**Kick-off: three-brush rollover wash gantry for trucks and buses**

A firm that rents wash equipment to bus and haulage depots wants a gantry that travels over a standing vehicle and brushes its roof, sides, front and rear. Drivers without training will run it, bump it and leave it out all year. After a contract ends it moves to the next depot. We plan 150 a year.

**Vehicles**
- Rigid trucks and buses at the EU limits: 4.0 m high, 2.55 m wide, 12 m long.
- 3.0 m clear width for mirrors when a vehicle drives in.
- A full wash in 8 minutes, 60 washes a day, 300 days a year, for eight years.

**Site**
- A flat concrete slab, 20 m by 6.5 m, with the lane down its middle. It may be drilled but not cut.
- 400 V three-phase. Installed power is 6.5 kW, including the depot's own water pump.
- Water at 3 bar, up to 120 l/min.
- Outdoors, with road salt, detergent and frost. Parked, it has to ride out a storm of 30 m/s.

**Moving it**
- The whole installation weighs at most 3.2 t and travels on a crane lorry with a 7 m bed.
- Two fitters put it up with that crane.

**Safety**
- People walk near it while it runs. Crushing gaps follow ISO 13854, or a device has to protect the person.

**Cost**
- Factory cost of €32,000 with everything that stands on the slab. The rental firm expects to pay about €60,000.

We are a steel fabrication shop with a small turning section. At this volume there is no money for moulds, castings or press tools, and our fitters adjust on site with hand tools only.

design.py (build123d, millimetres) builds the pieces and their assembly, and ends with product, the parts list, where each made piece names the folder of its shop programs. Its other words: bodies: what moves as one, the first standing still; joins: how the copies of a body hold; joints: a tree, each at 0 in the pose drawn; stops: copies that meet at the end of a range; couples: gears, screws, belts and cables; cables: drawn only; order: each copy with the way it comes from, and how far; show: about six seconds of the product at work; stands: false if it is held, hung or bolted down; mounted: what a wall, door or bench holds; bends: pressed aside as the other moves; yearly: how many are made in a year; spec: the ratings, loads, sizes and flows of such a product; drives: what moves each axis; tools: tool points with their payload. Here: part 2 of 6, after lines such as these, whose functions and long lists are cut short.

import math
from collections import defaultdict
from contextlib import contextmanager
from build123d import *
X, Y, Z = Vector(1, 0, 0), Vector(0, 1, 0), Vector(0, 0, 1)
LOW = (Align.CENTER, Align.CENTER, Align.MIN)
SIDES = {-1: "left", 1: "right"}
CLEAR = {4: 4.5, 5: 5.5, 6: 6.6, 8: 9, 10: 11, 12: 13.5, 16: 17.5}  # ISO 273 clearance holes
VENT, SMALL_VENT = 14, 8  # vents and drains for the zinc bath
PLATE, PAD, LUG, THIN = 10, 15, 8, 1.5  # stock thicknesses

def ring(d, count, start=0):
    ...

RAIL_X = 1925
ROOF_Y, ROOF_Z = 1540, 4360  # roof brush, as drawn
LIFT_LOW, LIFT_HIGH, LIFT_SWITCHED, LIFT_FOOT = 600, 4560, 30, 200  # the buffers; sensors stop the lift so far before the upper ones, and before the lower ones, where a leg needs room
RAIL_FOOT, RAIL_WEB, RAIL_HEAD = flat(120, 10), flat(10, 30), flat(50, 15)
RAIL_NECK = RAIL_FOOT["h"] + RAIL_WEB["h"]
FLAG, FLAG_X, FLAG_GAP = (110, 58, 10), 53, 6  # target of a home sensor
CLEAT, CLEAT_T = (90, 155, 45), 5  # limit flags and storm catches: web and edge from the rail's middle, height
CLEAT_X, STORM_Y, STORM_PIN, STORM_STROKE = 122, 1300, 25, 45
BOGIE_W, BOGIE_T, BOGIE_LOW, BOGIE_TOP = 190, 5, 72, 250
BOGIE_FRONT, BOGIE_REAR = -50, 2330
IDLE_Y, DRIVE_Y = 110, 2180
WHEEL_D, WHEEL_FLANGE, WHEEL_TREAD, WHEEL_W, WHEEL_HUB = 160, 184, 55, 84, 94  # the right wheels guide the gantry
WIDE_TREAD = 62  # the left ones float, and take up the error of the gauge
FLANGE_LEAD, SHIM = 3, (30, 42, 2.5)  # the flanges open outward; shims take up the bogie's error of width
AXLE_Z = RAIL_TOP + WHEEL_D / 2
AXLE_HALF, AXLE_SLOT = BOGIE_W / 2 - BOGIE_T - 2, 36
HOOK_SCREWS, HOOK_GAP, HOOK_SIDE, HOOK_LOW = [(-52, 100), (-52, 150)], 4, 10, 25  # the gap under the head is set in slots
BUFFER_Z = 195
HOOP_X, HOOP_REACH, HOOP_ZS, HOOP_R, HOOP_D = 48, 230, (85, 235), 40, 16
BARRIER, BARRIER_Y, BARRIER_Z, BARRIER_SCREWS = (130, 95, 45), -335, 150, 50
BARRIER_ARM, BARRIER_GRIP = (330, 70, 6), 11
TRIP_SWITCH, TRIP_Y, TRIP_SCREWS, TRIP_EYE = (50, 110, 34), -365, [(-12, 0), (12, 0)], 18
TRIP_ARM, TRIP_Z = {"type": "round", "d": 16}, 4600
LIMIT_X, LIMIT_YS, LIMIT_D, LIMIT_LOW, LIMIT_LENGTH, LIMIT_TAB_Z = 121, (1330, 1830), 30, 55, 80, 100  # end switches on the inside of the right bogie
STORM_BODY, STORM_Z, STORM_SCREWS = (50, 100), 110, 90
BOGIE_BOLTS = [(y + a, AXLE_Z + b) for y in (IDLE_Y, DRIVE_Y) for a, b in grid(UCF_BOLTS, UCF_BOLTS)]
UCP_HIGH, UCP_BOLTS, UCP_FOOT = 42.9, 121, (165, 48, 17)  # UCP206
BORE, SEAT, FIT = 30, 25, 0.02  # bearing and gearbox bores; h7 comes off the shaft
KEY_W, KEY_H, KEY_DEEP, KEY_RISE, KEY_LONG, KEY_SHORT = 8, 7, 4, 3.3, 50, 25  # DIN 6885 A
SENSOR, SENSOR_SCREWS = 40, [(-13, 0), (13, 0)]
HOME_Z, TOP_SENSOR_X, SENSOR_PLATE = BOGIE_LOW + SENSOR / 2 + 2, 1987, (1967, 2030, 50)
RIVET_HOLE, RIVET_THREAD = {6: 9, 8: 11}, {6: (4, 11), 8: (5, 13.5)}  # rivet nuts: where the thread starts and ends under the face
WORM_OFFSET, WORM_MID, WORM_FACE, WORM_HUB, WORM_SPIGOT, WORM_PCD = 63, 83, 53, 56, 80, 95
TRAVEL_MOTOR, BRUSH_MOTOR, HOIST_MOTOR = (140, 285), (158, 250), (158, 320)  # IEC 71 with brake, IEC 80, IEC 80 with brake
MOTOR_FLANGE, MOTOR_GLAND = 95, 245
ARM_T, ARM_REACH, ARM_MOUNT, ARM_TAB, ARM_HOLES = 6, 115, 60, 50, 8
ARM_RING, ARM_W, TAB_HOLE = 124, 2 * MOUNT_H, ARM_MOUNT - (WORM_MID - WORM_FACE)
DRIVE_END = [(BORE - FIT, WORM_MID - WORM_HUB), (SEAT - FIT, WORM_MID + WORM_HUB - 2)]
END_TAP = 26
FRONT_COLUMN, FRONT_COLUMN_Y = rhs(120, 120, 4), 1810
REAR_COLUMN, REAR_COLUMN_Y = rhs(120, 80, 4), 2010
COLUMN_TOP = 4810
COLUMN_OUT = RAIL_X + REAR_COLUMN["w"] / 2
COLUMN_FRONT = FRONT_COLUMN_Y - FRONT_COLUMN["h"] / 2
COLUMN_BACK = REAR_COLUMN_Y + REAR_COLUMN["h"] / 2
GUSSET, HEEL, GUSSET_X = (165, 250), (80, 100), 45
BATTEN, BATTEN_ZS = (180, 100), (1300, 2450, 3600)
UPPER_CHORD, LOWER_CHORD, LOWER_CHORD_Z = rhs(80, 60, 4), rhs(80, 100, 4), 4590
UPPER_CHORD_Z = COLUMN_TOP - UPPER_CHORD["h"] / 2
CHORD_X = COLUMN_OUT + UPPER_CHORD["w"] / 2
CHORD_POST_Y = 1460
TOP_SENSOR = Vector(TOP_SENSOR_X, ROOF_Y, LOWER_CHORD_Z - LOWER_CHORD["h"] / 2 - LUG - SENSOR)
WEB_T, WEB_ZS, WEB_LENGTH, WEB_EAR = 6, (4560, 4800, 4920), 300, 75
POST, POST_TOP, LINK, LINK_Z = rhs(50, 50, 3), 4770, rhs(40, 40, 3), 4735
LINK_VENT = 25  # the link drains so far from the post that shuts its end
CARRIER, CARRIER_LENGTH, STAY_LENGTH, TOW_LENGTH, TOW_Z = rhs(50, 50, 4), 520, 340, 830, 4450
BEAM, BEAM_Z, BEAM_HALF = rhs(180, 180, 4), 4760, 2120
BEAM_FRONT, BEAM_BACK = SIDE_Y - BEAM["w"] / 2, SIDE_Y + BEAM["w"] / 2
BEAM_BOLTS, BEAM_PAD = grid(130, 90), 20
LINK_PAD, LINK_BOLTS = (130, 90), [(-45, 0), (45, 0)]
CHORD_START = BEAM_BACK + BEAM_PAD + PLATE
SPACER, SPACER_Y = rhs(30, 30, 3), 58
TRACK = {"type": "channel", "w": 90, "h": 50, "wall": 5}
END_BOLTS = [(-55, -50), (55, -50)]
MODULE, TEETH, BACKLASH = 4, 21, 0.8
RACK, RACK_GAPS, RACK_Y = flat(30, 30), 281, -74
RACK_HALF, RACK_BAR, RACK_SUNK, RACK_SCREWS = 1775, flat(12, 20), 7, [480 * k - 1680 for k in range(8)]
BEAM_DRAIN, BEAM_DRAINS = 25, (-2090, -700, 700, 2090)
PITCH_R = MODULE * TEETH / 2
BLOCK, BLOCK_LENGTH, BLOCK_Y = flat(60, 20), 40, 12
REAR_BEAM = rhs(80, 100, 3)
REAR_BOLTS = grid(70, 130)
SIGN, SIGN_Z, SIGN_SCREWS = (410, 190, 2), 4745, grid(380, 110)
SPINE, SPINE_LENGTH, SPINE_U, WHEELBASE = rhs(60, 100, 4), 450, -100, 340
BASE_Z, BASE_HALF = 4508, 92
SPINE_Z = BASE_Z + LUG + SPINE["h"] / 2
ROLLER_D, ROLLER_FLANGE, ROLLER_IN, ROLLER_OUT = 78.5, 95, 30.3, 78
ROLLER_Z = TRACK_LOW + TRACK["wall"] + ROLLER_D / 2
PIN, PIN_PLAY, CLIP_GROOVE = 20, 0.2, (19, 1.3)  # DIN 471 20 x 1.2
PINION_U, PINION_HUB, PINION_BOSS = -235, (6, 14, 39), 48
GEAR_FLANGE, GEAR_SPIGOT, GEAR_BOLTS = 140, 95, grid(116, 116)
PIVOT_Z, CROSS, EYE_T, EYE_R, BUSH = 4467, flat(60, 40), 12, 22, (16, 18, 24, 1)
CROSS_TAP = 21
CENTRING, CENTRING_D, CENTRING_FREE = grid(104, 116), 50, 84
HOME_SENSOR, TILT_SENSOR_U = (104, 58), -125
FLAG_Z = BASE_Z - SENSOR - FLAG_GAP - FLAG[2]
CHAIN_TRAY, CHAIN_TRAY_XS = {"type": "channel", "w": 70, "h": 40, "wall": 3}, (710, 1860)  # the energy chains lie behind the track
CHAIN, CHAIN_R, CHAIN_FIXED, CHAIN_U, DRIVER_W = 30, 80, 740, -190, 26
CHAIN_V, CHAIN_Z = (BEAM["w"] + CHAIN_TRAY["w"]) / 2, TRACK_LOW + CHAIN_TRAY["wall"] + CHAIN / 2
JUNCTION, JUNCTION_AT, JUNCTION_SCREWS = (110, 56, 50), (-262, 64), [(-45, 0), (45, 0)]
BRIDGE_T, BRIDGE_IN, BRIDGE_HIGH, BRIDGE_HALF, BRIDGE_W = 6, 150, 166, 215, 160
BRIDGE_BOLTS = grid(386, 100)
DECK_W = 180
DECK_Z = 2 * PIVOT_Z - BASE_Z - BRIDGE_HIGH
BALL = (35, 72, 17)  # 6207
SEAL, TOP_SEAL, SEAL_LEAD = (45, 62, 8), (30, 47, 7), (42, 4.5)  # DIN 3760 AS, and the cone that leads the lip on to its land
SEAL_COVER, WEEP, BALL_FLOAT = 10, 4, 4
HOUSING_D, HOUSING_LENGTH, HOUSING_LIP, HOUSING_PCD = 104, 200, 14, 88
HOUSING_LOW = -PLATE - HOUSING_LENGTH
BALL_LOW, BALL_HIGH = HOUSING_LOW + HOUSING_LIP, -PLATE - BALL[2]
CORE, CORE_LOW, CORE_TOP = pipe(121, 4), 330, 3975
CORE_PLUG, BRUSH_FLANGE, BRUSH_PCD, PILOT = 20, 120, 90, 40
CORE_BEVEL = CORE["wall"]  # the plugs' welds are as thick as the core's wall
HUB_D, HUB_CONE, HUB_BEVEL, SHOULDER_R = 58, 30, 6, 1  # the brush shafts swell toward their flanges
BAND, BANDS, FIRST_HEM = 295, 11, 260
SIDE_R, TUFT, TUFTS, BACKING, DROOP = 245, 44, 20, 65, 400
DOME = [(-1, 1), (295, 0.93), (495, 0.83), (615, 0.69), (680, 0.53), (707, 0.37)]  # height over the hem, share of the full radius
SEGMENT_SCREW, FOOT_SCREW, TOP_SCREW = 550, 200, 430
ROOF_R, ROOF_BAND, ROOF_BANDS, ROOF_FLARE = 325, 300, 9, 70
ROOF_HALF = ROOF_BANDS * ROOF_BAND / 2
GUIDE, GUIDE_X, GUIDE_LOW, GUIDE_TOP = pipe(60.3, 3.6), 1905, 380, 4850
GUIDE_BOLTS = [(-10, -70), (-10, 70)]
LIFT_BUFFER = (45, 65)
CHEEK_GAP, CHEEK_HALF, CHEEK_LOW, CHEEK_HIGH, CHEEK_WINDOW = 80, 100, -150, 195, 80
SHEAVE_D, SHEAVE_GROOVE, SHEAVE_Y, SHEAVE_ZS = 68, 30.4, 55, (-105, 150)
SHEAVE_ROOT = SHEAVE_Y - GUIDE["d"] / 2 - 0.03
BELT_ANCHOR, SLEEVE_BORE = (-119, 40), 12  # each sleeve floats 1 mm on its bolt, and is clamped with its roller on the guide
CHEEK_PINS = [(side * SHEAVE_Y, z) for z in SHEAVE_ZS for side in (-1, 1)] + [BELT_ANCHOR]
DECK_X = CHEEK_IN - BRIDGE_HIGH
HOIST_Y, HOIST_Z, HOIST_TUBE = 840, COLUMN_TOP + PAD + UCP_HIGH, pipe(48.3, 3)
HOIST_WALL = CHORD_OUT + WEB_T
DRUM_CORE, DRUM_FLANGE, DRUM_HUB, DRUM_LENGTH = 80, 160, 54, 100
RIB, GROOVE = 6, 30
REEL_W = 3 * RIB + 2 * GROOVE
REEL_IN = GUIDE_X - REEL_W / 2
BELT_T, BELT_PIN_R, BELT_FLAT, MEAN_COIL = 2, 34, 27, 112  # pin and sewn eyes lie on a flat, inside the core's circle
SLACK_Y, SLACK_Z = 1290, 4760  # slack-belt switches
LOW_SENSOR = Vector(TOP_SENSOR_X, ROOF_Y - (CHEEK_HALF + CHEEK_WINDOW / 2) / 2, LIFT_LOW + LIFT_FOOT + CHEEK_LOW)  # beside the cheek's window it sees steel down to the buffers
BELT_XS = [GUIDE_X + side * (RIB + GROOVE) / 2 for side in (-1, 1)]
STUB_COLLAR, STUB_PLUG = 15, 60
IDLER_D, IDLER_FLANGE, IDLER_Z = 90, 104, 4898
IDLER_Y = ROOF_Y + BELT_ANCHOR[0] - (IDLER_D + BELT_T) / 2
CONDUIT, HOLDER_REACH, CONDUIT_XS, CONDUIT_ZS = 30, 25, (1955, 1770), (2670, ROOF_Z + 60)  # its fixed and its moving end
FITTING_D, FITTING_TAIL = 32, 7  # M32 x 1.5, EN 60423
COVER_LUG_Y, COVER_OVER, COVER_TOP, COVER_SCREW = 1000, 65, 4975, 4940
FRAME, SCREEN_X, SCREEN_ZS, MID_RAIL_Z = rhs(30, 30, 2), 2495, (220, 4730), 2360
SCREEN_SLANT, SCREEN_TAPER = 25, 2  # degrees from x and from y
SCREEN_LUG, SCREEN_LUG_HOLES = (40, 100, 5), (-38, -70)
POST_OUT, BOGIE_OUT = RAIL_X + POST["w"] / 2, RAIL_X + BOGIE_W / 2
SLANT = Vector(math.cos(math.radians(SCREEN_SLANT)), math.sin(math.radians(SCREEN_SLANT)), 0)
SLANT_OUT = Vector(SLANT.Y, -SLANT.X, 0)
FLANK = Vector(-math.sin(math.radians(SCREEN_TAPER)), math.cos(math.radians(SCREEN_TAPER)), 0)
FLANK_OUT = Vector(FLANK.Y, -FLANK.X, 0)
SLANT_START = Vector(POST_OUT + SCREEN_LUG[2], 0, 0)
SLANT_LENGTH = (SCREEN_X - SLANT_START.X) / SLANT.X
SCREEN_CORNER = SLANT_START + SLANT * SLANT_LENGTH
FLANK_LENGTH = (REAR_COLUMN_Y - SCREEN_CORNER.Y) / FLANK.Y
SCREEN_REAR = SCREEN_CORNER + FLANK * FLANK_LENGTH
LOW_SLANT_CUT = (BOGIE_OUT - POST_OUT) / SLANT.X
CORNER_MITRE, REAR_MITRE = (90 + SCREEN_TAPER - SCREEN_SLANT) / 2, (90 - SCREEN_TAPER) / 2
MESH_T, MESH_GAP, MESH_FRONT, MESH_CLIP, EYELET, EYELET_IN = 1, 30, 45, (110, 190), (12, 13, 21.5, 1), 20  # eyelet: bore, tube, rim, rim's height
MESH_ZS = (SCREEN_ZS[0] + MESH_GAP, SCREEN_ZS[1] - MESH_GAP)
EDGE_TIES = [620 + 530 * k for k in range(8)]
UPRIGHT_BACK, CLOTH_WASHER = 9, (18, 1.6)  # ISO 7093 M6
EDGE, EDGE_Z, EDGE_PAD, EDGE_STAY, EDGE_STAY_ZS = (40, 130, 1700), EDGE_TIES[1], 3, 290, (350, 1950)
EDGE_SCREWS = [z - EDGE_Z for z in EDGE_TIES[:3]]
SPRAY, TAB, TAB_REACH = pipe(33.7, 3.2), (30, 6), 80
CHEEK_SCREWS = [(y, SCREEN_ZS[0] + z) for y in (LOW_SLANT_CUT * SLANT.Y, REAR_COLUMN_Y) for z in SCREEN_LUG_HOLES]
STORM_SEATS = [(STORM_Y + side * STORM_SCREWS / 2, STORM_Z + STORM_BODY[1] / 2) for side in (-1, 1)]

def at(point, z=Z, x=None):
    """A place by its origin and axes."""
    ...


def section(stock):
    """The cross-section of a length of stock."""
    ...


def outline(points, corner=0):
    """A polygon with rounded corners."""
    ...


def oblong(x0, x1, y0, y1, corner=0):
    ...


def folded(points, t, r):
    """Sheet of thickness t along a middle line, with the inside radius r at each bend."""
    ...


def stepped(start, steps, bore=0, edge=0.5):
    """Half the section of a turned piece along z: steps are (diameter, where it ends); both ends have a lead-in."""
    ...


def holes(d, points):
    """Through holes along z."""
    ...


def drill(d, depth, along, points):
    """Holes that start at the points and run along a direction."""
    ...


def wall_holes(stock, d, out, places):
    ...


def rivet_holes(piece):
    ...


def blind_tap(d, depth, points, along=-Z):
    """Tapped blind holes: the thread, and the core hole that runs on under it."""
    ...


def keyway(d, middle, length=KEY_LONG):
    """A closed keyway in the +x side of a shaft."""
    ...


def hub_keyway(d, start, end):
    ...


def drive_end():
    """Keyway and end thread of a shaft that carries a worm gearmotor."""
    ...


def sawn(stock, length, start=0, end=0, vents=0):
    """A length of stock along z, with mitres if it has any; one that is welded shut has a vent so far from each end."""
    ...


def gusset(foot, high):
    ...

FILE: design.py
def make_slack_switch():
    """Two sprung arms reach along +y and lay a roller on each belt."""
    reach, r = ROOF_Y + BELT_ANCHOR[0] - BELT_T / 2 - SLACK_Y, 8
    with BuildPart() as switch:
        extrude(oblong(-SENSOR / 2, SENSOR / 2, -SENSOR / 2, SENSOR / 2, 3), SENSOR)
        with Locations(at((0, -SENSOR / 2, SENSOR / 2), -Y)):  # M12 plug, keyed
            Cylinder(7, 12, align=LOW)
        for x in BELT_XS:
            with Locations((x - GUIDE_X, (reach - r + 14) / 2, 30)):
                Box(4, reach - r - 14, 10)
            with Locations(at((x - GUIDE_X, reach - r, 30), X)):
                Cylinder(r, GROOVE - 6)
        holes(CLEAR[5], SENSOR_SCREWS)
        drill(10, 7, -Z, [(*p, SENSOR) for p in SENSOR_SCREWS])
    return switch.part


def make_trip_switch():
    """The cord hooks into the eye on its top; pulled or slack, it opens both channels."""
    wide, high, deep = TRIP_SWITCH
    with BuildPart() as switch:
        extrude(oblong(-wide / 2, wide / 2, -high / 2, high / 2, 5), deep)
        with Locations(at((0, high / 2, deep / 2), Y)):
            Cylinder(6, TRIP_EYE + 7, align=LOW)
        drill(4, 12, X, [(-6, high / 2 + TRIP_EYE, deep / 2)])
        with Locations(at((-wide / 2, -35, deep / 2), -X), at((wide / 2, -35, deep / 2), X)):  # gland and blind plug
            Cylinder(8, 12, align=LOW)
        holes(CLEAR[5], TRIP_SCREWS)
        drill(10, deep - BARRIER_GRIP, -Z, [(*p, deep) for p in TRIP_SCREWS])
    return switch.part


def make_end_switch():
    with BuildPart() as switch:
        revolve(stepped(0, [(LIMIT_D, LIMIT_LENGTH), (14, LIMIT_LENGTH + 15)]))
    return switch.part


def make_storm_lock():
    """The pin runs along z; the flange lies toward -x."""
    (wide, high), back = STORM_BODY, CLEAT_X - BOGIE_W / 2
    with BuildPart() as body:
        extrude(oblong(-back, wide / 2, -wide / 2, wide / 2, 4), high)
        extrude(Plane.YZ.offset(-back) * oblong(-STORM_SCREWS / 2 - 15, STORM_SCREWS / 2 + 15, 0, high, 6), LUG, dir=X)
        with Locations(at((wide / 2, 0, high - 25), X)):  # the plug of its switch
            Cylinder(7, 12, align=LOW)
        Hole(STORM_PIN / 2 + 0.1)
        drill(CLEAR[8], LUG, X, [(-back, side * STORM_SCREWS / 2, high / 2) for side in (-1, 1)])
    return body.part


def make_storm_pin():
    """Drawn up, on its rest."""
    knob = STORM_BODY[1] + STORM_STROKE
    with BuildPart() as pin:
        revolve(stepped(CLEAT[2] + 15 - STORM_Z, [(STORM_PIN, -5), (STORM_PIN + 7, 0), (STORM_PIN, knob), (40, knob + 25)], edge=3))
    return pin.part


# ---------------------------------------------------------------- Gearmotors and their torque arms


def worm_gearmotor(d, length):
    """The hollow shaft runs along z, the motor along +y beside it."""
    m, back = MOTOR_FLANGE, MOTOR_FLANGE + length
    with BuildPart() as unit:
        revolve(stepped(-WORM_HUB + 0.5, [(WORM_SPIGOT, -WORM_FACE), (112, -40), (136, -6), (144, 6), (136, 40), (112, WORM_FACE), (WORM_SPIGOT, WORM_HUB - 0.5)]))
        with Locations(at((WORM_OFFSET, 0, 0), Y)):
            add(revolve(stepped(-72, [(56, -60), (70, m - 30), (90, m - 10), (120, m)], edge=2), mode=Mode.PRIVATE))
            add(revolve(Plane.XZ * outline([(0, m), (58, m), (d / 2, m + 22), (d / 2, m + 36), (d / 2 - 5, m + 38), (d / 2 - 5, back - 75), (d / 2, back - 73), (d / 2, back - 16), (d / 2 - 16, back), (0, back)]), mode=Mode.PRIVATE))
        extrude(Plane.YZ.offset(WORM_OFFSET + d / 2 - 22) * oblong(m + 42, MOTOR_GLAND - 20, -42, 42, 8), 66)  # terminal box
        with Locations(at((WORM_OFFSET + d / 2 + 22, MOTOR_GLAND - 20, 0), Y)):
            Cylinder(13, 20, align=LOW)
        Hole(22.55)
        for side in (-1, 1):
            drill(8, 14, Z * -side, [(*p, side * WORM_FACE) for p in ring(WORM_PCD, 4)])
    return unit.part


def make_travel_gearmotor():
    return worm_gearmotor(*TRAVEL_MOTOR)


def make_brush_gearmotor():
    return worm_gearmotor(*BRUSH_MOTOR)


def make_hoist_gearmotor():
    return worm_gearmotor(*HOIST_MOTOR)


def make_hollow_shaft():
    with BuildPart() as shaft:
        revolve(stepped(-WORM_HUB, [(45, WORM_HUB)], SEAT))
        hub_keyway(SEAT, -WORM_HUB, WORM_HUB)
    return shaft.part


def make_torque_arm():
    """Lies on the gearbox's face below z = 0, and reaches in between the lugs."""
    tip, neck = ARM_REACH + ARM_TAB / 2, ARM_REACH - ARM_TAB / 2 - 5
    with BuildPart() as arm:
        with BuildSketch(Plane.XY.offset(-ARM_T)):
            Circle(ARM_RING / 2)
            add(outline([(0, -ARM_RING / 2), (neck, -ARM_W / 2), (tip, -ARM_W / 2), (tip, ARM_W / 2), (neck, ARM_W / 2), (0, ARM_RING / 2)]))
        extrude(amount=ARM_T)
        Hole(WORM_SPIGOT / 2 + 0.25)
        holes(CLEAR[8], ring(WORM_PCD, ARM_HOLES))
    return arm.part


def make_torque_tab():
    """Stands on the arm in the plane of the shaft, with a fillet weld on each side."""
    with BuildPart() as tab:
        extrude(oblong(-ARM_TAB / 2, ARM_TAB / 2, 0, TAB_HOLE + ARM_TAB / 2), ARM_T)
        holes(CLEAR[8], [(0, TAB_HOLE)])
    return tab.part


def make_torque_lug():
    with BuildPart() as lug:
        extrude(outline([(-ARM_TAB / 2, 0), (ARM_TAB / 2, 0), (ARM_TAB / 2, ARM_MOUNT + 22), (-ARM_TAB / 2, ARM_MOUNT + 22)], 3), LUG)
        holes(CLEAR[8], [(0, ARM_MOUNT)])
    return lug.part


def make_traverse_gearmotor():
    with BuildPart() as unit:
        extrude(oblong(-GEAR_FLANGE / 2, GEAR_FLANGE / 2, -GEAR_FLANGE / 2, GEAR_FLANGE / 2, 12), -12)
        revolve(Plane.XZ * outline([(0, 3), (GEAR_SPIGOT / 2 - 0.1, 3), (GEAR_SPIGOT / 2 - 0.1, -6), (54, -6), (60, -40), (60, -100), (66, -102), (66, -118), (62, -120), (62, -235), (66, -237), (66, -290), (52, -304), (0, -304)]))
        extrude(Plane.YZ.offset(45) * oblong(-36, 36, -215, -135, 8), 58)  # terminal box
        with Locations((84, 0, -135)):
            Cylinder(12, 18, align=LOW)
        drill(BORE + 0.1, 43, -Z, [(0, 0, 3)])
        holes(CLEAR[8], GEAR_BOLTS)
    return unit.part


def make_traverse_output():
    with BuildPart() as shaft:
        revolve(stepped(-39.9, [(BORE, PINION_HUB[0]), (SEAT - FIT, PINION_HUB[2] - 1)]))
        keyway(SEAT, (PINION_HUB[0] + PINION_HUB[2]) / 2, KEY_SHORT)
        drill(10, 24, -Z, [(0, 0, PINION_HUB[2] - 1)])
    return shaft.part


# ---------------------------------------------------------------- Bogies and legs


def bogie(side):
    """Top and inner wall; the cheek that is welded under it is the outer wall."""
    wall, top = -side * (BOGIE_W - BOGIE_T) / 2, BOGIE_TOP - BOGIE_T / 2
    with BuildPart() as angle:
        extrude(Plane.XZ.offset(-BOGIE_FRONT) * folded([(wall, BOGIE_LOW), (wall, top), (side * BOGIE_W / 2, top)], BOGIE_T, 6), BOGIE_REAR - BOGIE_FRONT, dir=Y)
        drill(CLEAR[10], BOGIE_W, X, [(-BOGIE_W / 2, *p) for p in BOGIE_BOLTS])
        drill(2 * VENT, BOGIE_T, -Z, [(0, y, BOGIE_TOP) for y in (0, FRONT_COLUMN_Y, REAR_COLUMN_Y)])
        drill(2 * VENT, BOGIE_T, -Z, [(side * (GUIDE_X - RAIL_X), ROOF_Y, BOGIE_TOP)])  # drains the guide's stool
    return angle.part


def make_bogie_cheek():
    with BuildPart() as cheek:
        with BuildSketch():
            add(oblong(BOGIE_FRONT, BOGIE_REAR, BOGIE_LOW, BOGIE_TOP - BOGIE_T))
            SlotCenterPoint((DRIVE_Y, BOGIE_LOW), (DRIVE_Y, AXLE_Z), AXLE_SLOT, mode=Mode.SUBTRACT)  # the drive axle comes up through this slot
        extrude(amount=BOGIE_T)
        holes(CLEAR[10], BOGIE_BOLTS)
        holes(RIVET_HOLE[6], CHEEK_SCREWS)
        holes(RIVET_HOLE[8], STORM_SEATS)
    return cheek.part


def make_left_bogie():
    return bogie(-1)


def make_right_bogie():
    return bogie(1)


def make_bogie_end():
    with BuildPart() as end:
        extrude(oblong(-BOGIE_W / 2, BOGIE_W / 2, BOGIE_LOW, BOGIE_TOP, 8), PLATE)
        holes(10, HOOK_SCREWS)
        holes(8, [(0, BUFFER_Z)])
        holes(5, [(FLAG_X + a, HOME_Z + b) for a, b in SENSOR_SCREWS])
    return end.part


def make_hook():
    """Reaches under the rail's head, so that wind on the screens cannot lift a wheel."""
    head, web, toe = RAIL_HEAD["w"] / 2 + HOOK_SIDE, RAIL_WEB["w"] / 2 + HOOK_SIDE, RAIL_NECK - HOOK_GAP
    with BuildPart() as hook:
        extrude(outline([(-70, 168), (-70, 43), (-56, HOOK_LOW), (-web, HOOK_LOW), (-web, toe), (-head, toe), (-head, 168)], 2), PLATE, dir=Z)
        with BuildSketch():
            with Locations(*HOOK_SCREWS):
                SlotOverall(CLEAR[10] + 6, CLEAR[10], rotation=90)
        extrude(amount=PLATE, mode=Mode.SUBTRACT)
    return hook.part


def make_guard_hoop():
    with BuildPart() as hoop:
        with BuildLine() as path:
            FilletPolyline((0, HOOP_ZS[0]), (HOOP_REACH, HOOP_ZS[0]), (HOOP_REACH, HOOP_ZS[1]), (0, HOOP_ZS[1]), radius=HOOP_R)
        with BuildSketch(Plane(origin=(0, HOOP_ZS[0], 0), z_dir=X)):
            Circle(HOOP_D / 2)
        sweep(path=path.line)
    return hoop.part


def make_barrier_arm():
    with BuildPart() as arm:
        extrude(oblong(0, BARRIER_ARM[0], -BARRIER_ARM[1] / 2, BARRIER_ARM[1] / 2, 2), BARRIER_ARM[2])
        holes(5, [(BOGIE_FRONT - PLATE - BARRIER_Y + 25, side * BARRIER_SCREWS / 2) for side in (-1, 1)])
        holes(5, [(BOGIE_FRONT - PLATE - TRIP_Y + a, b) for a, b in TRIP_SCREWS])
    return arm.part


def make_light_barrier():
    with BuildPart() as eye:
        extrude(oblong(-BARRIER[0] / 2, BARRIER[0] / 2, -BARRIER[1] / 2, BARRIER[1] / 2, 6), BARRIER[2])
        drill(34, 8, -Z, [(-15, 0, BARRIER[2])])  # lens
        with Locations(at((-BARRIER[0] / 2, 0, BARRIER[2] / 2), -X)):
            Cylinder(8, 12, align=LOW)
        screws = [(25, side * BARRIER_SCREWS / 2) for side in (-1, 1)]
        holes(CLEAR[5], screws)
        drill(10, BARRIER[2] - BARRIER_GRIP, -Z, [(*p, BARRIER[2]) for p in screws])
    return eye.part


def make_wheel(tread=WHEEL_TREAD):
    rim, r, flank = WHEEL_FLANGE / 2, WHEEL_D / 2, tread / 2 + FLANGE_LEAD
    with BuildPart() as wheel:
        revolve(stepped(-WHEEL_HUB / 2, [(50, -WHEEL_W / 2), (WHEEL_FLANGE, WHEEL_W / 2), (50, WHEEL_HUB / 2)], BORE, 1))
        revolve(Plane.XZ * outline([(rim, -flank), (r, -tread / 2), (r, tread / 2), (rim, flank)]), mode=Mode.SUBTRACT)
        hub_keyway(BORE, -WHEEL_HUB / 2, WHEEL_HUB / 2)
    return wheel.part


def make_wide_wheel():
    return make_wheel(WIDE_TREAD)


def make_idle_axle():
    with BuildPart() as axle:
        revolve(stepped(-AXLE_HALF, [(BORE - FIT, AXLE_HALF)], edge=1))
        keyway(BORE, 0)
    return axle.part


def make_drive_axle():
    with BuildPart() as axle:
        revolve(stepped(-BOGIE_W / 2 - AXLE_HALF, DRIVE_END, edge=1))
        keyway(BORE, -BOGIE_W / 2)
        drive_end()
    return axle.part


def make_front_column():
    with BuildPart() as column:
        extrude(section(FRONT_COLUMN), COLUMN_TOP - BOGIE_TOP)
        rivet_holes("Front column")
    return column.part


def make_rear_column():
    with BuildPart() as column:
        extrude(section(REAR_COLUMN), COLUMN_TOP - BOGIE_TOP)
        rivet_holes("Rear column")
    return column.part


def make_column_cap():
    with BuildPart() as cap:
        extrude(oblong(-REAR_COLUMN["w"] / 2, REAR_COLUMN["w"] / 2, COLUMN_FRONT - REAR_COLUMN_Y, 85, 8), PAD)
        holes(12, REAR_BOLTS)
        holes(VENT, [(0, 0), (0, FRONT_COLUMN_Y - REAR_COLUMN_Y)])
    return cap.part


def make_column_gusset():
    return gusset(*GUSSET)


def make_heel_gusset():
    return gusset(*HEEL)


def make_batten():
    with BuildPart() as batten:
        extrude(oblong(-BATTEN[0] / 2, BATTEN[0] / 2, -BATTEN[1] / 2, BATTEN[1] / 2, 5), WEB_T)
    return batten.part


def make_upper_chord():
    with BuildPart() as chord:
        extrude(section(UPPER_CHORD), COLUMN_BACK - CHORD_START)
        wall_holes(UPPER_CHORD, CLEAR[12], Y, [(0, y - CHORD_START + side * UCP_BOLTS / 2) for y in (HOIST_Y, ROOF_Y) for side in (-1, 1)])  # under the pads' threads
        wall_holes(UPPER_CHORD, VENT, -Y, [(0, CHORD_POST_Y - CHORD_START)])  # vents the post between the chords
    return chord.part


def make_lower_chord():
    with BuildPart() as chord:
        extrude(section(LOWER_CHORD), COLUMN_BACK - CHORD_START)
        wall_holes(LOWER_CHORD, VENT, Y, [(0, CHORD_POST_Y - CHORD_START)])
    return chord.part


def make_short_post():
    return sawn(UPPER_CHORD, COLUMN_TOP - UPPER_CHORD["h"] - LOWER_CHORD_Z - LOWER_CHORD["h"] / 2)


def make_chord_end():
    with BuildPart() as end:
        extrude(oblong(-90, 90, LOWER_CHORD_Z - LOWER_CHORD["h"] / 2 - 10 - BEAM_Z, BEAM["h"] / 2, 8), PLATE)
        holes(CLEAR[16], BEAM_BOLTS)
        holes(VENT, [(0, z - BEAM_Z) for z in (LOWER_CHORD_Z, UPPER_CHORD_Z)])
    return end.part


def make_chord_web():
    """Ties the two chords together; its ear takes the hoist's torque."""
    low, top, ear = (z - HOIST_Z for z in WEB_ZS)
    front = CHORD_START + 1 - HOIST_Y
    with BuildPart() as web:
        extrude(outline([(front, low), (front + WEB_LENGTH, low), (front + WEB_LENGTH, top), (front + WEB_EAR, top), (front + WEB_EAR, ear), (front, ear)], 4), WEB_T)
    return web.part


def make_sensor_plate():
    start, end, wide = SENSOR_PLATE
    with BuildPart() as plate:
        extrude(oblong(start - TOP_SENSOR_X, end - TOP_SENSOR_X, -wide / 2, wide / 2, 3), LUG)
        holes(5, SENSOR_SCREWS)
    return plate.part


def make_switch_plate():
    """Carries a sensor or switch at its free end."""
    wide = SENSOR_PLATE[2]
    with BuildPart() as plate:
        extrude(oblong(-wide / 2, COLUMN_OUT - GUIDE_X, -wide / 2, wide / 2, 3), LUG)
        holes(5, SENSOR_SCREWS)
    return plate.part


def make_sensor_stand():
    """Holds the lift's lower sensor where the carriage's lower edge passes."""
    wide = SENSOR_PLATE[2]
    with BuildPart() as plate:
        extrude(oblong(-wide / 2, wide / 2, BOGIE_TOP - LOW_SENSOR.Z, wide / 2, 3), LUG)
        holes(5, SENSOR_SCREWS)
    return plate.part


def make_switch_tab():
    with BuildPart() as tab:
        extrude(oblong(BOGIE_W / 2 - LIMIT_X, 24, -24, 24, 3), TAB[1])
        Hole(LIMIT_D / 2 + 0.5)
    return tab.part


def make_trip_arm():
    with BuildPart() as arm:
        extrude(section(TRIP_ARM), POST["h"] / 2 - TRIP_Y + 10)
        drill(5, TRIP_ARM["d"], X, [(-TRIP_ARM["d"] / 2, 0, POST["h"] / 2 - TRIP_Y)])
    return arm.part


def make_conduit_holder():
    with BuildPart() as holder:
        extrude(oblong(-24, 24, -24, HOLDER_REACH, 3), LUG)
        Hole(FITTING_D / 2 + 0.5)
    return holder.part


def make_conduit_fitting():
    """The conduit clicks into it from below."""
    with BuildPart() as fitting:
        revolve(stepped(-FITTING_TAIL, [(FITTING_D, LUG), (40, LUG + 6)], 16, 1))
    return fitting.part


def make_bearing_pad():
    with BuildPart() as pad:
        extrude(oblong(-26, 26, -85, 85, 5), PAD)
        holes(12, [(0, side * UCP_BOLTS / 2) for side in (-1, 1)])
    return pad.part


def make_idler_lug():
    with BuildPart() as lug:
        extrude(oblong(-35, 35, UPPER_CHORD_Z - 15 - IDLER_Z, COVER_SCREW + 15 - IDLER_Z, 8), EYE_T)
        holes(PIN + 0.2, [(0, 0)])
        holes(6, [(0, COVER_SCREW - IDLER_Z)])
    return lug.part


def make_idler_pin():
    """From the lug's outer face inward; it ends short of that face, so that its screw draws the shoulder tight."""
    seat, short = COLUMN_OUT - REEL_IN - REEL_W - 0.4, 0.5
    groove = seat + REEL_W + 0.6
    with BuildPart() as pin:
        revolve(stepped(short, [(PIN - PIN_PLAY, EYE_T), (32, seat), (PIN - PIN_PLAY, groove), (CLIP_GROOVE[0], groove + CLIP_GROOVE[1]), (PIN - PIN_PLAY, groove + 5)]))
        blind_tap(10, END_TAP, [(0, 0, short)], Z)
    return pin.part


def make_post():
    with BuildPart() as post:
        extrude(section(POST), POST_TOP - BOGIE_TOP)
        rivet_holes("Post")
    return post.part


def make_post_link():
    with BuildPart() as link:
        extrude(section(LINK), BEAM_FRONT - PAD - PLATE - POST["h"] / 2)
        wall_holes(LINK, VENT, -Y, [(0, LINK_VENT)])
    return link.part


def make_link_end():
    with BuildPart() as end:
        extrude(oblong(-LINK_PAD[0] / 2, LINK_PAD[0] / 2, -LINK_PAD[1] / 2, LINK_PAD[1] / 2, 6), PLATE)
        holes(CLEAR[12], LINK_BOLTS)
        holes(VENT, [(0, 0)])
    return end.part


def make_cabinet_carrier():
    with BuildPart() as carrier:
        extrude(section(CARRIER), CARRIER_LENGTH)
        rivet_holes("Cabinet carrier")
    return carrier.part


def make_duct_stay():
    with BuildPart() as stay:
        extrude(section(CARRIER), STAY_LENGTH)
        rivet_holes("Duct stay")
    return stay.part


def make_tow_arm():
    return sawn(CARRIER, TOW_LENGTH)


def make_guide_seat():
    with BuildPart() as seat:
        extrude(oblong(-52, 52, -95, 95, 8), PLATE)
        holes(10, GUIDE_BOLTS)
        holes(VENT, [(0, 0)])
    return seat.part


# ---------------------------------------------------------------- Cross beam, track and rear beam


def make_cross_beam():
    """Along z; its +x wall faces the front."""
    with BuildPart() as beam:
        extrude(section(BEAM), BEAM_HALF, both=True)
        rivet_holes("Cross beam")
        wall_holes(BEAM, CLEAR[16], -X, [(up, s * CHORD_X + a) for s in SIDES for a, up in BEAM_BOLTS])  # room for the bolts' tips behind the pads
        wall_holes(BEAM, CLEAR[12], X, [(LINK_Z - BEAM_Z + up, s * RAIL_X + a) for s in SIDES for a, up in LINK_BOLTS])
        wall_holes(BEAM, BEAM_DRAIN, -Y, [(0, z) for z in BEAM_DRAINS])
    return beam.part


def make_beam_cap():
    with BuildPart() as cap:
        extrude(oblong(-BEAM["w"] / 2, BEAM["w"] / 2, -BEAM["h"] / 2, BEAM["h"] / 2, BEAM["r"]), PLATE)
        holes(10, END_BOLTS)
        holes(3 * VENT, [(0, 50)])
    return cap.part


def make_beam_pad():
    with BuildPart() as pad:
        extrude(oblong(-88, 88, -76, 76, 6), BEAM_PAD)
        holes(16, BEAM_BOLTS)
    return pad.part


def make_link_pad():
    with BuildPart() as pad:
        extrude(oblong(-LINK_PAD[0] / 2, LINK_PAD[0] / 2, -LINK_PAD[1] / 2, LINK_PAD[1] / 2, 6), PAD)
        holes(12, LINK_BOLTS)
    return pad.part


def make_track_spacer():
    return sawn(SPACER, 2 * BEAM_HALF)


def make_track():
    return sawn(TRACK, 2 * BEAM_HALF)


def make_rack():
    """Along z, with its teeth toward +y and a gap at the middle."""
    pitch, slope, top = math.pi * MODULE, math.tan(math.radians(20)), RACK["h"] / 2
    root, tip, floor = pitch / 4 - 1.25 * MODULE * slope, pitch / 4 + MODULE * slope, top - 2.25 * MODULE
    gaps = [((k - RACK_GAPS // 2) * pitch + along, y) for k in range(RACK_GAPS) for along, y in ((-tip, top), (-root, floor), (root, floor), (tip, top))]
    side = Face(Wire.make_polygon([(0, y, z) for z, y in [(-RACK_HALF, -top), (-RACK_HALF, top), *gaps, (RACK_HALF, top), (RACK_HALF, -top)]]))
    with BuildPart() as rack:
        extrude(Pos(-RACK["w"] / 2, 0, 0) * side, RACK["w"], dir=X, clean=False)
        for d, deep in ((CLEAR[6], RACK["w"]), (11, RACK_SUNK)):
            drill(d, deep, -X, [(RACK["w"] / 2, (RACK_BAR["h"] - RACK["h"]) / 2, z) for z in RACK_SCREWS])
    return rack.part


def make_rack_bar():
    """The rack is screwed to it, with its back on the flange that the rollers run on; shims there set the mesh."""
    with BuildPart() as bar:
        extrude(section(RACK_BAR), RACK_HALF, both=True)
        drill(6, RACK_BAR["w"], X, [(-RACK_BAR["w"] / 2, 0, z) for z in RACK_SCREWS])
    return bar.part


def make_stop_block():
    return sawn(BLOCK, BLOCK_LENGTH)


def make_track_end():
    with BuildPart() as end:
        extrude(oblong(-BEAM["w"] / 2, BEAM["w"] / 2, FLAG_Z - 4 - BEAM_Z, -20, 3), PLATE)
        holes(CLEAR[10], END_BOLTS)
        holes(8, [(0, BASE_Z + LUG / 2 - BEAM_Z)])
    return end.part


def make_rear_beam():
    with BuildPart() as beam:
        extrude(section(REAR_BEAM), COLUMN_OUT, both=True)
        rivet_holes("Rear beam")
    return beam.part


def make_rear_beam_foot():
    with BuildPart() as foot:
        extrude(oblong(-REAR_COLUMN["w"] / 2, REAR_COLUMN["w"] / 2, -85, 85, 8), PAD)
        holes(CLEAR[12], REAR_BOLTS)
    return foot.part


def make_sign():
    with BuildPart() as sign:
        extrude(oblong(-SIGN[0] / 2, SIGN[0] / 2, -SIGN[1] / 2, SIGN[1] / 2, 10), SIGN[2])
        holes(CLEAR[6], SIGN_SCREWS)
    return sign.part

# ---------------------------------------------------------------- Trolleys and heads


def make_trolley_spine():
    with BuildPart() as spine:
        extrude(section(SPINE), SPINE_LENGTH / 2, both=True)
        drill(PIN, SPINE["w"], X, [(-SPINE["w"] / 2, ROLLER_Z - SPINE_Z, side * WHEELBASE / 2) for side in (-1, 1)])
    return spine.part


def make_spine_end():
    """Carries the buffer on which the trolleys meet."""
    with BuildPart() as end:
        extrude(oblong(-SPINE["w"] / 2, SPINE["w"] / 2, -SPINE["h"] / 2, SPINE["h"] / 2, SPINE["r"]), PLATE)
        holes(8, [(0, 0)])
    return end.part


def make_trolley_axle():
    groove, d = ROLLER_OUT + 0.2, PIN - PIN_PLAY
    with BuildPart() as axle:
        revolve(stepped(-groove - 5, [(d, -groove - CLIP_GROOVE[1]), (CLIP_GROOVE[0], -groove), (d, groove), (CLIP_GROOVE[0], groove + CLIP_GROOVE[1]), (d, groove + 5)]))
    return axle.part


def make_trolley_roller():
    flange = BEAM["w"] / 2 - TRACK["h"] - 1
    with BuildPart() as roller:
        revolve(stepped(ROLLER_IN, [(ROLLER_FLANGE, flange), (ROLLER_D, ROLLER_OUT)], PIN, 1))
    return roller.part


def make_trolley_base():
    with BuildPart() as base:
        extrude(oblong(SPINE_U - SPINE_LENGTH / 2, SPINE_U + SPINE_LENGTH / 2, -BASE_HALF, BASE_HALF, 4), LUG)
        extrude(oblong(PINION_U - 50, PINION_U + 50, -2 * BASE_HALF, RACK_Y + 20, 4), LUG, mode=Mode.SUBTRACT)  # room for the pinion
        holes(8, CENTRING)
        holes(5, [(u + a, v + b) for (u, v), screws in ((HOME_SENSOR, SENSOR_SCREWS), (JUNCTION_AT, JUNCTION_SCREWS)) for a, b in screws])
    return base.part


def make_chain_tray():
    return sawn(CHAIN_TRAY, CHAIN_TRAY_XS[1] - CHAIN_TRAY_XS[0])


def make_chain_driver():
    """Stands on the trolley's base, and reaches round the tray to the upper run of the energy chain."""
    inner, top = CHAIN_V + CHAIN_TRAY["w"] / 2 + 10, CHAIN_Z + 2 * CHAIN_R + CHAIN / 2 - BASE_Z - LUG
    outer, foot, tip = inner + DRIVER_W, SPINE["w"] / 2 + 5, CHAIN_V - 10
    with BuildPart() as driver:
        extrude(outline([(foot, 0), (outer, 0), (outer, top + DRIVER_W), (tip, top + DRIVER_W), (tip, top), (inner, top), (inner, DRIVER_W), (foot, DRIVER_W)], 4), LUG, dir=Z)
    return driver.part


def make_motor_plate():
    with BuildPart() as plate:
        extrude(oblong(-76, 76, -76, 76, 10), LUG)
        Hole(GEAR_SPIGOT / 2 + 0.1)
        holes(8, GEAR_BOLTS)
    return plate.part


def make_pinion():
    base, tip, root = PITCH_R * math.cos(math.radians(20)), PITCH_R + MODULE, PITCH_R - 1.25 * MODULE
    involute = lambda r: math.tan(math.acos(base / r)) - math.acos(base / r)
    half = (math.pi * MODULE / 2 - BACKLASH) / 2 / PITCH_R + involute(PITCH_R)
    flank = [(r, half - involute(r)) for r in (base + (tip - base) * k / 5 for k in range(6))]
    polar = lambda r, a: (r * math.cos(a), r * math.sin(a))
    with BuildPart() as pinion:
        with BuildSketch(Plane.XY.offset(PINION_HUB[1])) as teeth:
            with BuildLine():
                for k in range(TEETH):
                    a, step = k * math.tau / TEETH, math.tau / TEETH
                    for side in (-1, 1):
                        Line(polar(root, a + side * half), polar(base, a + side * half))
                        Spline([polar(r, a + side * w) for r, w in flank])
                    ThreePointArc(polar(tip, a - flank[-1][1]), polar(tip, a), polar(tip, a + flank[-1][1]))
                    ThreePointArc(polar(root, a + half), polar(root, a + step / 2), polar(root, a + step - half))
            make_face()
            fillet([v for v in teeth.vertices() if math.hypot(v.X, v.Y) < root + 0.01], 0.5 * MODULE)
        extrude(amount=PINION_HUB[2] - PINION_HUB[1])
        with Locations((0, 0, PINION_HUB[0])):
            Cylinder(PINION_BOSS / 2, PINION_HUB[1] - PINION_HUB[0], align=LOW)
        Hole(SEAT / 2)
        hub_keyway(SEAT, PINION_HUB[0], PINION_HUB[2])
    return pinion.part


def make_gimbal_eye():
    with BuildPart() as eye:
        with BuildSketch():
            Circle(EYE_R)
            Rectangle(2 * EYE_R, BASE_Z - PIVOT_Z, align=(Align.CENTER, Align.MIN))
        extrude(amount=EYE_T)
        Hole(BUSH[1] / 2)
    return eye.part


def make_gimbal_cross():
    with BuildPart() as cross:
        extrude(section(CROSS), CROSS["w"] / 2, both=True)
        for along in (X, Z):
            drill(10.2, CROSS["w"], along, [along * (-CROSS["w"] / 2)])
        for along in (X, -X, Z, -Z):
            drill(12, CROSS_TAP, along, [along * (-CROSS["w"] / 2)])
    return cross.part


def make_flanged_bush():
    with BuildPart() as bush:
        revolve(stepped(-11, [(BUSH[1], 0), (BUSH[2], BUSH[3])], BUSH[0] + 0.06, 0.3))
    return bush.part


def make_shoulder_screw():
    with BuildPart() as screw:
        revolve(stepped(-18, [(12, 0), (BUSH[0], 16), (24, 27)]))
        with BuildSketch(Plane.XY.offset(27)):
            RegularPolygon(4, 6, major_radius=False)
        extrude(amount=-6.6, mode=Mode.SUBTRACT)
    return screw.part


def make_bridge():
    """Spans the gearbox, and joins its deck to the gimbal or to the lift carriage."""
    t, leg, top = BRIDGE_T, BRIDGE_IN + BRIDGE_T / 2, BRIDGE_HIGH - BRIDGE_T / 2
    with BuildPart() as bridge:
        extrude(Plane.XZ * folded([(-BRIDGE_HALF, t / 2), (-leg, t / 2), (-leg, top), (leg, top), (leg, t / 2), (BRIDGE_HALF, t / 2)], t, 1.5 * t), BRIDGE_W / 2, both=True)
        holes(CLEAR[10], BRIDGE_BOLTS)
        holes(5, [(TILT_SENSOR_U + a, b) for a, b in SENSOR_SCREWS])
        holes(VENT, [(BELT_ANCHOR[0], side * BELT_ANCHOR[1]) for side in (-1, 1)])  # room for the tip of the belt's bolt
    return bridge.part


def make_head_deck():
    with BuildPart() as plate:
        extrude(Plane.XY.offset(-PLATE) * oblong(-BRIDGE_HALF, BRIDGE_HALF, -DECK_W / 2, DECK_W / 2, 12), PLATE)
        Hole(26)
        holes(10, BRIDGE_BOLTS)
        holes(CLEAR[8], ring(HOUSING_PCD, 4, 45))
    return plate.part


def make_seal_cover():
    """Shuts the housing from above, and lifts its seal out of the water on the deck."""
    with BuildPart() as cover:
        revolve(stepped(0, [(HOUSING_D, SEAL_COVER)], TOP_SEAL[1] - 7))
        drill(TOP_SEAL[1], TOP_SEAL[2], -Z, [(0, 0, SEAL_COVER)])
        chamfer([edge for edge in cover.edges().group_by(Axis.Z)[-1] if abs(edge.radius - TOP_SEAL[1] / 2) < 0.1], 0.5)
        holes(CLEAR[8], ring(HOUSING_PCD, 4, 45))
    return cover.part


def make_spindle_housing():
    r, seat, lip = HOUSING_D / 2, BALL[1] / 2, SEAL[1] / 2
    with BuildPart() as housing:
        revolve(Plane.XZ * outline([(lip + 1, HOUSING_LOW), (r - 1, HOUSING_LOW), (r, HOUSING_LOW + 1), (r, -PLATE - 1), (r - 1, -PLATE), (seat + 1, -PLATE), (seat, -PLATE - 1), (seat, BALL_LOW), (lip, BALL_LOW), (lip, HOUSING_LOW + 1)]))
        blind_tap(8, 18, [(*p, -PLATE) for p in ring(HOUSING_PCD, 4, 45)])
        drill(WEEP, r - lip + 1, -Y, [(0, r, BALL_LOW - 3)])
    return housing.part


def make_bearing_spacer():
    with BuildPart() as spacer:
        revolve(stepped(BALL_LOW + BALL[2], [(BALL[1] - 0.3, BALL_HIGH)], 64))
    return spacer.part


def make_inner_spacer():
    with BuildPart() as spacer:
        revolve(stepped(BALL_LOW + BALL[2] + BALL_FLOAT, [(SEAL_LEAD[0], BALL_HIGH - BALL_FLOAT)], BALL[0] + 0.3))
    return spacer.part


def brush_shaft(flange, end, inset=0):
    """Half the section of a shaft in two bearings, from its flange up; inset draws the bearings together."""
    seat, low, top = BALL[0] + 0.01, BALL_LOW + inset, -PLATE - inset  # k5
    land = HOUSING_LOW - BALL_FLOAT - 1
    steps = [(PILOT - 0.1, flange - PAD), (HUB_D, land - HUB_CONE), (SEAL[0], low), (seat, low + BALL[2] + 3), (34.6, top - BALL[2] - 3), (seat, top), (33, top + 1.6), (seat, top + 6), *end]
    lead = Plane.XZ * outline([(SEAL_LEAD[0] / 2, low), (SEAL[0] / 2, low - SEAL_LEAD[1]), (SEAL[0] / 2, low)])
    cone = Plane.XZ * outline([(SEAL[0] / 2, land - HUB_CONE), (HUB_D / 2, land - HUB_CONE), (SEAL[0] / 2, land)])
    half = (stepped(flange - PAD - 10, steps, edge=1) + cone - lead).face()
    return half.fillet_2d(SHOULDER_R, half.vertices().sort_by_distance((seat / 2, 0, low))[:1])


def make_spindle():
    with BuildPart() as spindle:
        revolve(brush_shaft(CORE_TOP + PAD - DECK_Z, DRIVE_END))
        drive_end()
    return spindle.part


# ---------------------------------------------------------------- Brushes


def make_brush_flange(bore=HUB_D + 0.1, bevel=HUB_BEVEL):
    """Welded right through to its shaft from both bevels; the bead on the core's side is ground flush."""
    with BuildPart() as flange:
        Cylinder(BRUSH_FLANGE / 2, PAD, align=LOW)
        Hole(bore / 2)
        if bevel:
            chamfer(flange.edges().filter_by(GeomType.CIRCLE).sort_by(SortBy.RADIUS)[:2], bevel)
        holes(CLEAR[10], ring(BRUSH_PCD, 4, 45))
    return flange.part


def make_core_plug():
    """Welded into the core in the bevel of its outer face; the bead is ground flush for the flange."""
    r = CORE["d"] / 2 - CORE["wall"] - 0.2
    with BuildPart() as plug:
        revolve(stepped(0, [(2 * r, CORE_PLUG)], PILOT, 1))
        revolve(Plane.XZ * outline([(r - CORE_BEVEL, 0), (r, 0), (r, CORE_BEVEL)]), mode=Mode.SUBTRACT)
        holes(10, ring(BRUSH_PCD, 4, 45))
    return plug.part


def make_side_core():
    with BuildPart() as core:
        extrude(section(CORE), CORE_TOP - CORE_LOW)
        rivet_holes("Side core")
    return core.part


def make_roof_core():
    with BuildPart() as core:
        extrude(section(CORE), ROOF_HALF, both=True)
        rivet_holes("Roof core")
    return core.part


def tufts(z, r, count=TUFTS, deep=TUFT):
    """The outline of the filament tufts at one height; they differ a little in length."""
    points = []
    for k in range(count):
        for part, less in ((0, (0, 0.3, 0.1, 0.45, 0.05)[k % 5]), (0.5, (1, 0.8, 1.15)[k % 3])):
            a, reach = math.tau * (k + part) / count, r * (1 - less * deep / SIDE_R)
            points.append((reach * math.cos(a), reach * math.sin(a)))
    return Plane.XY.offset(z) * outline(points)


def under_skirt(hem):
    """All that lies below the skirt of a hanging segment."""
    return Plane.XZ * outline([(0, hem + DROOP), (BACKING, hem + DROOP), (SIDE_R + 20, hem - 20 * DROOP / (SIDE_R - BACKING)), (SIDE_R + 20, hem - 900), (0, hem - 900)])


def backing(z):
    """The bore of a segment, and the parting of its filaments where the screw sits."""
    Hole(CORE["d"] / 2 + 0.25)
    drill(CLEAR[6], BACKING, Y, [(0, 0, z)])
    drill(13, ROOF_R, Y, [(0, BACKING, z)])


def make_side_segment():
    """Its filaments hang over the segment below; the hem is at z = 0."""
    with BuildPart() as segment:
        loft([tufts(-1, SIDE_R), tufts(BAND + DROOP + 1, 0.9 * SIDE_R)], ruled=True)
        revolve(under_skirt(BAND), mode=Mode.INTERSECT)
        revolve(under_skirt(0), mode=Mode.SUBTRACT)
        backing(SEGMENT_SCREW)
    return segment.part


def make_top_segment():
    """One of two half shells, which come off sideways and uncover the flange's bolts."""
    with BuildPart() as segment:
        loft([tufts(z, share * SIDE_R) for z, share in DOME], ruled=True)
        revolve(under_skirt(0), mode=Mode.SUBTRACT)
        backing(TOP_SCREW)
        split(bisect_by=Plane(origin=(0, 0.25, 0), z_dir=Y))
    return segment.part


def make_foot_segment():
    with BuildPart() as segment:
        loft([tufts(0, 0.9 * SIDE_R), tufts(DROOP + 1, 0.9 * SIDE_R)], ruled=True)
        revolve(under_skirt(0), mode=Mode.INTERSECT)
        backing(FOOT_SCREW)
    return segment.part


def make_roof_segment():
    with BuildPart() as segment:
        loft([tufts(z * ROOF_BAND / 2, share * ROOF_R, 40, 16) for z, share in ((-1, 0.975), (0.2, 1), (1, 0.975))], ruled=True)
        backing(0)
    return segment.part


def make_roof_end_segment():
    """Its filaments fan out past the core's end."""
    with BuildPart() as segment:
        loft([tufts(z, share * ROOF_R, 40, 16) for z, share in ((-ROOF_BAND / 2, 0.975), (60, 1.03), (ROOF_BAND / 2 + 30, 0.98), (ROOF_BAND / 2 + ROOF_FLARE, 0.78))], ruled=True)
        with Locations((0, 0, ROOF_BAND / 2)):
            Cone(BACKING + 10, 0.66 * ROOF_R, ROOF_FLARE, align=LOW, mode=Mode.SUBTRACT)
        backing(0)
    return segment.part


def make_roof_drive_stub():
    with BuildPart() as stub:
        revolve(brush_shaft(ROOF_HALF + PAD - DECK_X, DRIVE_END))
        drive_end()
    return stub.part


def make_roof_idle_stub():
    with BuildPart() as stub:
        revolve(brush_shaft(ROOF_HALF + PAD - DECK_X, [(BORE - FIT, SEAL_COVER + BALL_FLOAT + 2)], BALL_FLOAT))
    return stub.part


# ---------------------------------------------------------------- Lift and hoist


def make_guide():
    return sawn(GUIDE, GUIDE_TOP - GUIDE_LOW)


def make_guide_foot():
    with BuildPart() as foot:
        extrude(oblong(-52, 70, -95, 95, 8), PLATE)
        holes(CLEAR[10], GUIDE_BOLTS)
        holes(8, [LIFT_BUFFER])
        holes(VENT, [(0, 0)])
    return foot.part


def make_guide_stay():
    reach = CHORD_X - GUIDE_X
    with BuildPart() as stay:
        extrude(outline([(-50, -45), (40, -85), (reach + 28, -85), (reach + 28, 90), (20, 90), (-50, 45)], 8), PLATE)
        Hole(GUIDE["d"] / 2 + 0.15)
        holes(CLEAR[12], [(reach, side * UCP_BOLTS / 2) for side in (-1, 1)])
        holes(8, [LIFT_BUFFER])
    return stay.part


def cheek(hole, low, high):
    """Its window reaches from low to high over the brush's axis."""
    (y, z), half = BELT_ANCHOR, CHEEK_WINDOW / 2
    with BuildPart() as plate:
        extrude(outline([(-CHEEK_HALF, CHEEK_LOW), (CHEEK_HALF, CHEEK_LOW), (CHEEK_HALF, CHEEK_HIGH), (-CHEEK_HALF, CHEEK_HIGH), (-CHEEK_HALF, z + 70), (y - 22, z + 20), (y - 22, z - 20), (-CHEEK_HALF, z - 70)], 8), PLATE)
        holes(hole, CHEEK_PINS)
        extrude(oblong(-half, half, low, high, 10), PLATE, mode=Mode.SUBTRACT)
    return plate.part


def make_inner_cheek():
    return cheek(10, -60, 115)


def make_outer_cheek():
    """Open at the top: the upper sensor sees steel only where the brush clears the tallest vehicle, and from there to the buffers."""
    return cheek(CLEAR[10], TOP_SENSOR.Z + SENSOR / 2 - LIFT_HIGH + LIFT_SWITCHED, CHEEK_HIGH + 20)


def make_roller_sleeve():
    with BuildPart() as sleeve:
        revolve(stepped(-CHEEK_GAP / 2, [(PIN - PIN_PLAY, CHEEK_GAP / 2)], SLEEVE_BORE))
    return sleeve.part


def make_guide_roller():
    r, half = SHEAVE_D / 2, CHEEK_GAP / 2 - 0.5
    with BuildPart() as roller:
        with BuildSketch(Plane.XZ):
            Polygon((PIN / 2, -half), (r - 1, -half), (r, 1 - half), (r, half - 1), (r - 1, half), (PIN / 2, half), align=None)
            with Locations((SHEAVE_ROOT + SHEAVE_GROOVE, 0)):
                Circle(SHEAVE_GROOVE, mode=Mode.SUBTRACT)
        revolve()
    return roller.part


def reel(core, flange):
    return [(flange, RIB), (core, RIB + GROOVE), (flange, 2 * RIB + GROOVE), (core, 2 * (RIB + GROOVE)), (flange, REEL_W)]


def make_belt_idler():
    with BuildPart() as idler:
        revolve(stepped(0, reel(IDLER_D, IDLER_FLANGE), PIN))
    return idler.part


def make_drum():
    with BuildPart() as drum:
        revolve(stepped(0, [*reel(DRUM_CORE, DRUM_FLANGE), (DRUM_HUB, DRUM_LENGTH)], BORE))
        hub_keyway(BORE, 0, DRUM_LENGTH)
        drill(8, DRUM_HUB / 2, -Y, [(0, DRUM_HUB / 2, (REEL_W + DRUM_LENGTH) / 2)])
        for z in (RIB, 2 * RIB + GROOVE):
            extrude(Plane.XY.offset(z) * oblong(-DRUM_CORE, -BELT_FLAT, -DRUM_CORE / 2, DRUM_CORE / 2), GROOVE, dir=Z, mode=Mode.SUBTRACT)
        drill(8, REEL_W, Z, [(-BELT_PIN_R, 0, 0)])  # the pin that the belts' sewn eyes hang on
    return drum.part


def make_belt_pin():
    with BuildPart() as pin:
        revolve(stepped(0, [(8, 80)]))
    return pin.part


def make_hoist_tube():
    return sawn(HOIST_TUBE, 2 * (REEL_IN - STUB_COLLAR), vents=STUB_PLUG + 10)


def hoist_stub(end):
    drum = REEL_IN - HOIST_WALL
    with BuildPart() as stub:
        revolve(stepped(drum - STUB_COLLAR - STUB_PLUG, [(42.1, drum - STUB_COLLAR), (48, drum), *end], edge=1))
        keyway(BORE, drum + REEL_W / 2)
        if end == DRIVE_END:
            drive_end()
    return stub.part


def make_hoist_drive_stub():
    return hoist_stub(DRIVE_END)


def make_hoist_idle_stub():
    return hoist_stub([(BORE - FIT, -15)])


def make_belt_cover():
    """Its screwed leg lies in the plane x = 0, its roof toward -x."""
    t, half, top = THIN, (IDLER_Y - COVER_LUG_Y) / 2, COVER_TOP - THIN / 2 - COVER_SCREW
    inner = REEL_IN - 14 - COLUMN_OUT
    with BuildPart() as cover:
        extrude(Plane.XZ * folded([(t / 2, -20), (t / 2, top), (inner, top), (inner, top - 40)], t, 2), half + COVER_OVER, both=True)
        drill(CLEAR[6], t, X, [(0, side * half, 0) for side in (-1, 1)])
    return cover.part


# ---------------------------------------------------------------- Splash screens

SCREEN_BARS = {  # length, mitre at the start, mitre at the end
    "Screen slant": (SLANT_LENGTH, -SCREEN_SLANT, CORNER_MITRE),
    "Low screen slant": (SLANT_LENGTH - LOW_SLANT_CUT, -SCREEN_SLANT, CORNER_MITRE),
    "Screen mid rail": (SLANT_LENGTH - UPRIGHT_BACK - FRAME["w"] / 2, -SCREEN_SLANT, 0),
    "Screen side": (FLANK_LENGTH, -CORNER_MITRE, REAR_MITRE),
    "Screen arm": (SCREEN_REAR.X - COLUMN_OUT - SCREEN_LUG[2], -REAR_MITRE, 0),
    "Screen mid arm": (SCREEN_REAR.X - COLUMN_OUT - SCREEN_LUG[2] - FRAME["w"] / 2 / FLANK_OUT.X, SCREEN_TAPER, 0),
    "Low screen arm": (SCREEN_REAR.X - BOGIE_OUT - SCREEN_LUG[2], -REAR_MITRE, 0),
    "Screen upright": (SCREEN_ZS[1] - SCREEN_ZS[0] - FRAME["h"], 0, 0),
}


def make_screen_slant():
    return sawn(FRAME, *SCREEN_BARS["Screen slant"], vents=50)


def make_low_screen_slant():
    return sawn(FRAME, *SCREEN_BARS["Low screen slant"], vents=50)


def make_screen_mid_rail():
    return sawn(FRAME, *SCREEN_BARS["Screen mid rail"], vents=50)


def make_screen_side():
    return sawn(FRAME, *SCREEN_BARS["Screen side"], vents=50)


def make_screen_arm():
    return sawn(FRAME, *SCREEN_BARS["Screen arm"], vents=50)


def make_screen_mid_arm():
    return sawn(FRAME, *SCREEN_BARS["Screen mid arm"], vents=50)


def make_low_screen_arm():
    return sawn(FRAME, *SCREEN_BARS["Low screen arm"], vents=50)


def make_screen_upright():
    return sawn(FRAME, *SCREEN_BARS["Screen upright"], vents=50)


def make_corner_upright():
    with BuildPart() as bar:
        extrude(section(FRAME), SCREEN_BARS["Screen upright"][0])
        wall_holes(FRAME, SMALL_VENT, -X, [(0, 50), (0, SCREEN_BARS["Screen upright"][0] - 50)])
        rivet_holes("Corner upright")
    return bar.part


def make_edge_stay():
    return sawn(FRAME, EDGE_STAY, vents=30)


def make_edge_bar():
    with BuildPart() as bar:
        extrude(section(FRAME), EDGE[2])
        rivet_holes("Edge bar")
    return bar.part


def make_safety_edge():
    """A hollow rubber profile in its rail, which stands on three pads; x points ahead. Its screws are reached through plugged holes."""
    wide, deep, long = EDGE
    flush = FRAME["h"] / 2  # one side is flush with its bar, so that the cabinet's door swings past
    with BuildPart() as edge:
        with BuildSketch():
            with Locations((EDGE_PAD + deep / 2, flush - wide / 2)):
                SlotOverall(deep, wide)
            add(oblong(EDGE_PAD, EDGE_PAD + deep / 2, flush - wide, flush))
        extrude(amount=long / 2, both=True)
        with Locations(*[at((0, 0, z), X) for z in EDGE_SCREWS]):
            Cylinder(CLOTH_WASHER[0] / 2, EDGE_PAD, align=LOW)
        drill(CLEAR[6], deep, X, [(0, 0, z) for z in EDGE_SCREWS])
        drill(12, deep, X, [(2 * EDGE_PAD, 0, z) for z in EDGE_SCREWS])
    return edge.part


def make_screen_lug():
    wide, long, t = SCREEN_LUG
    with BuildPart() as lug:
        extrude(oblong(-wide / 2, wide / 2, 17 - long, 17, 3), t)
        holes(CLEAR[6], [(0, z) for z in SCREEN_LUG_HOLES])
        holes(VENT, [(0, 0)])
    return lug.part


def make_screen():
    """For the right side, about its middle height; turned over it serves the left."""
    off, half = FRAME["w"] / 2 + MESH_T / 2, (MESH_ZS[1] - MESH_ZS[0]) / 2
    front, flank = SLANT_START + SLANT_OUT * off, SCREEN_CORNER + FLANK_OUT * off
    corner = flank - FLANK * (off * math.tan(math.radians(CORNER_MITRE)))
    face = Plane(origin=front, x_dir=SLANT, z_dir=SLANT_OUT)
    with BuildPart() as cloth:
        extrude(folded([front + SLANT * MESH_FRONT, corner, flank + FLANK * (FLANK_LENGTH - MESH_GAP)], MESH_T, 10), half, both=True)
        for up in (-1, 1):
            extrude(face * outline([(MESH_FRONT, up * half), (MESH_FRONT + MESH_CLIP[0], up * half), (MESH_FRONT, up * (half - MESH_CLIP[1]))]), 2, both=True, mode=Mode.SUBTRACT)
        for out, points in eyelet_places():
            drill(EYELET[1], 4, out, [p - out * 2 for p in points])
        drill(CLEAR[6], 4, SLANT_OUT, [front - SLANT_OUT * 2 + SLANT * (SLANT_LENGTH - UPRIGHT_BACK) + Z * (z - sum(MESH_ZS) / 2) for z in EDGE_TIES])
    return cloth.part
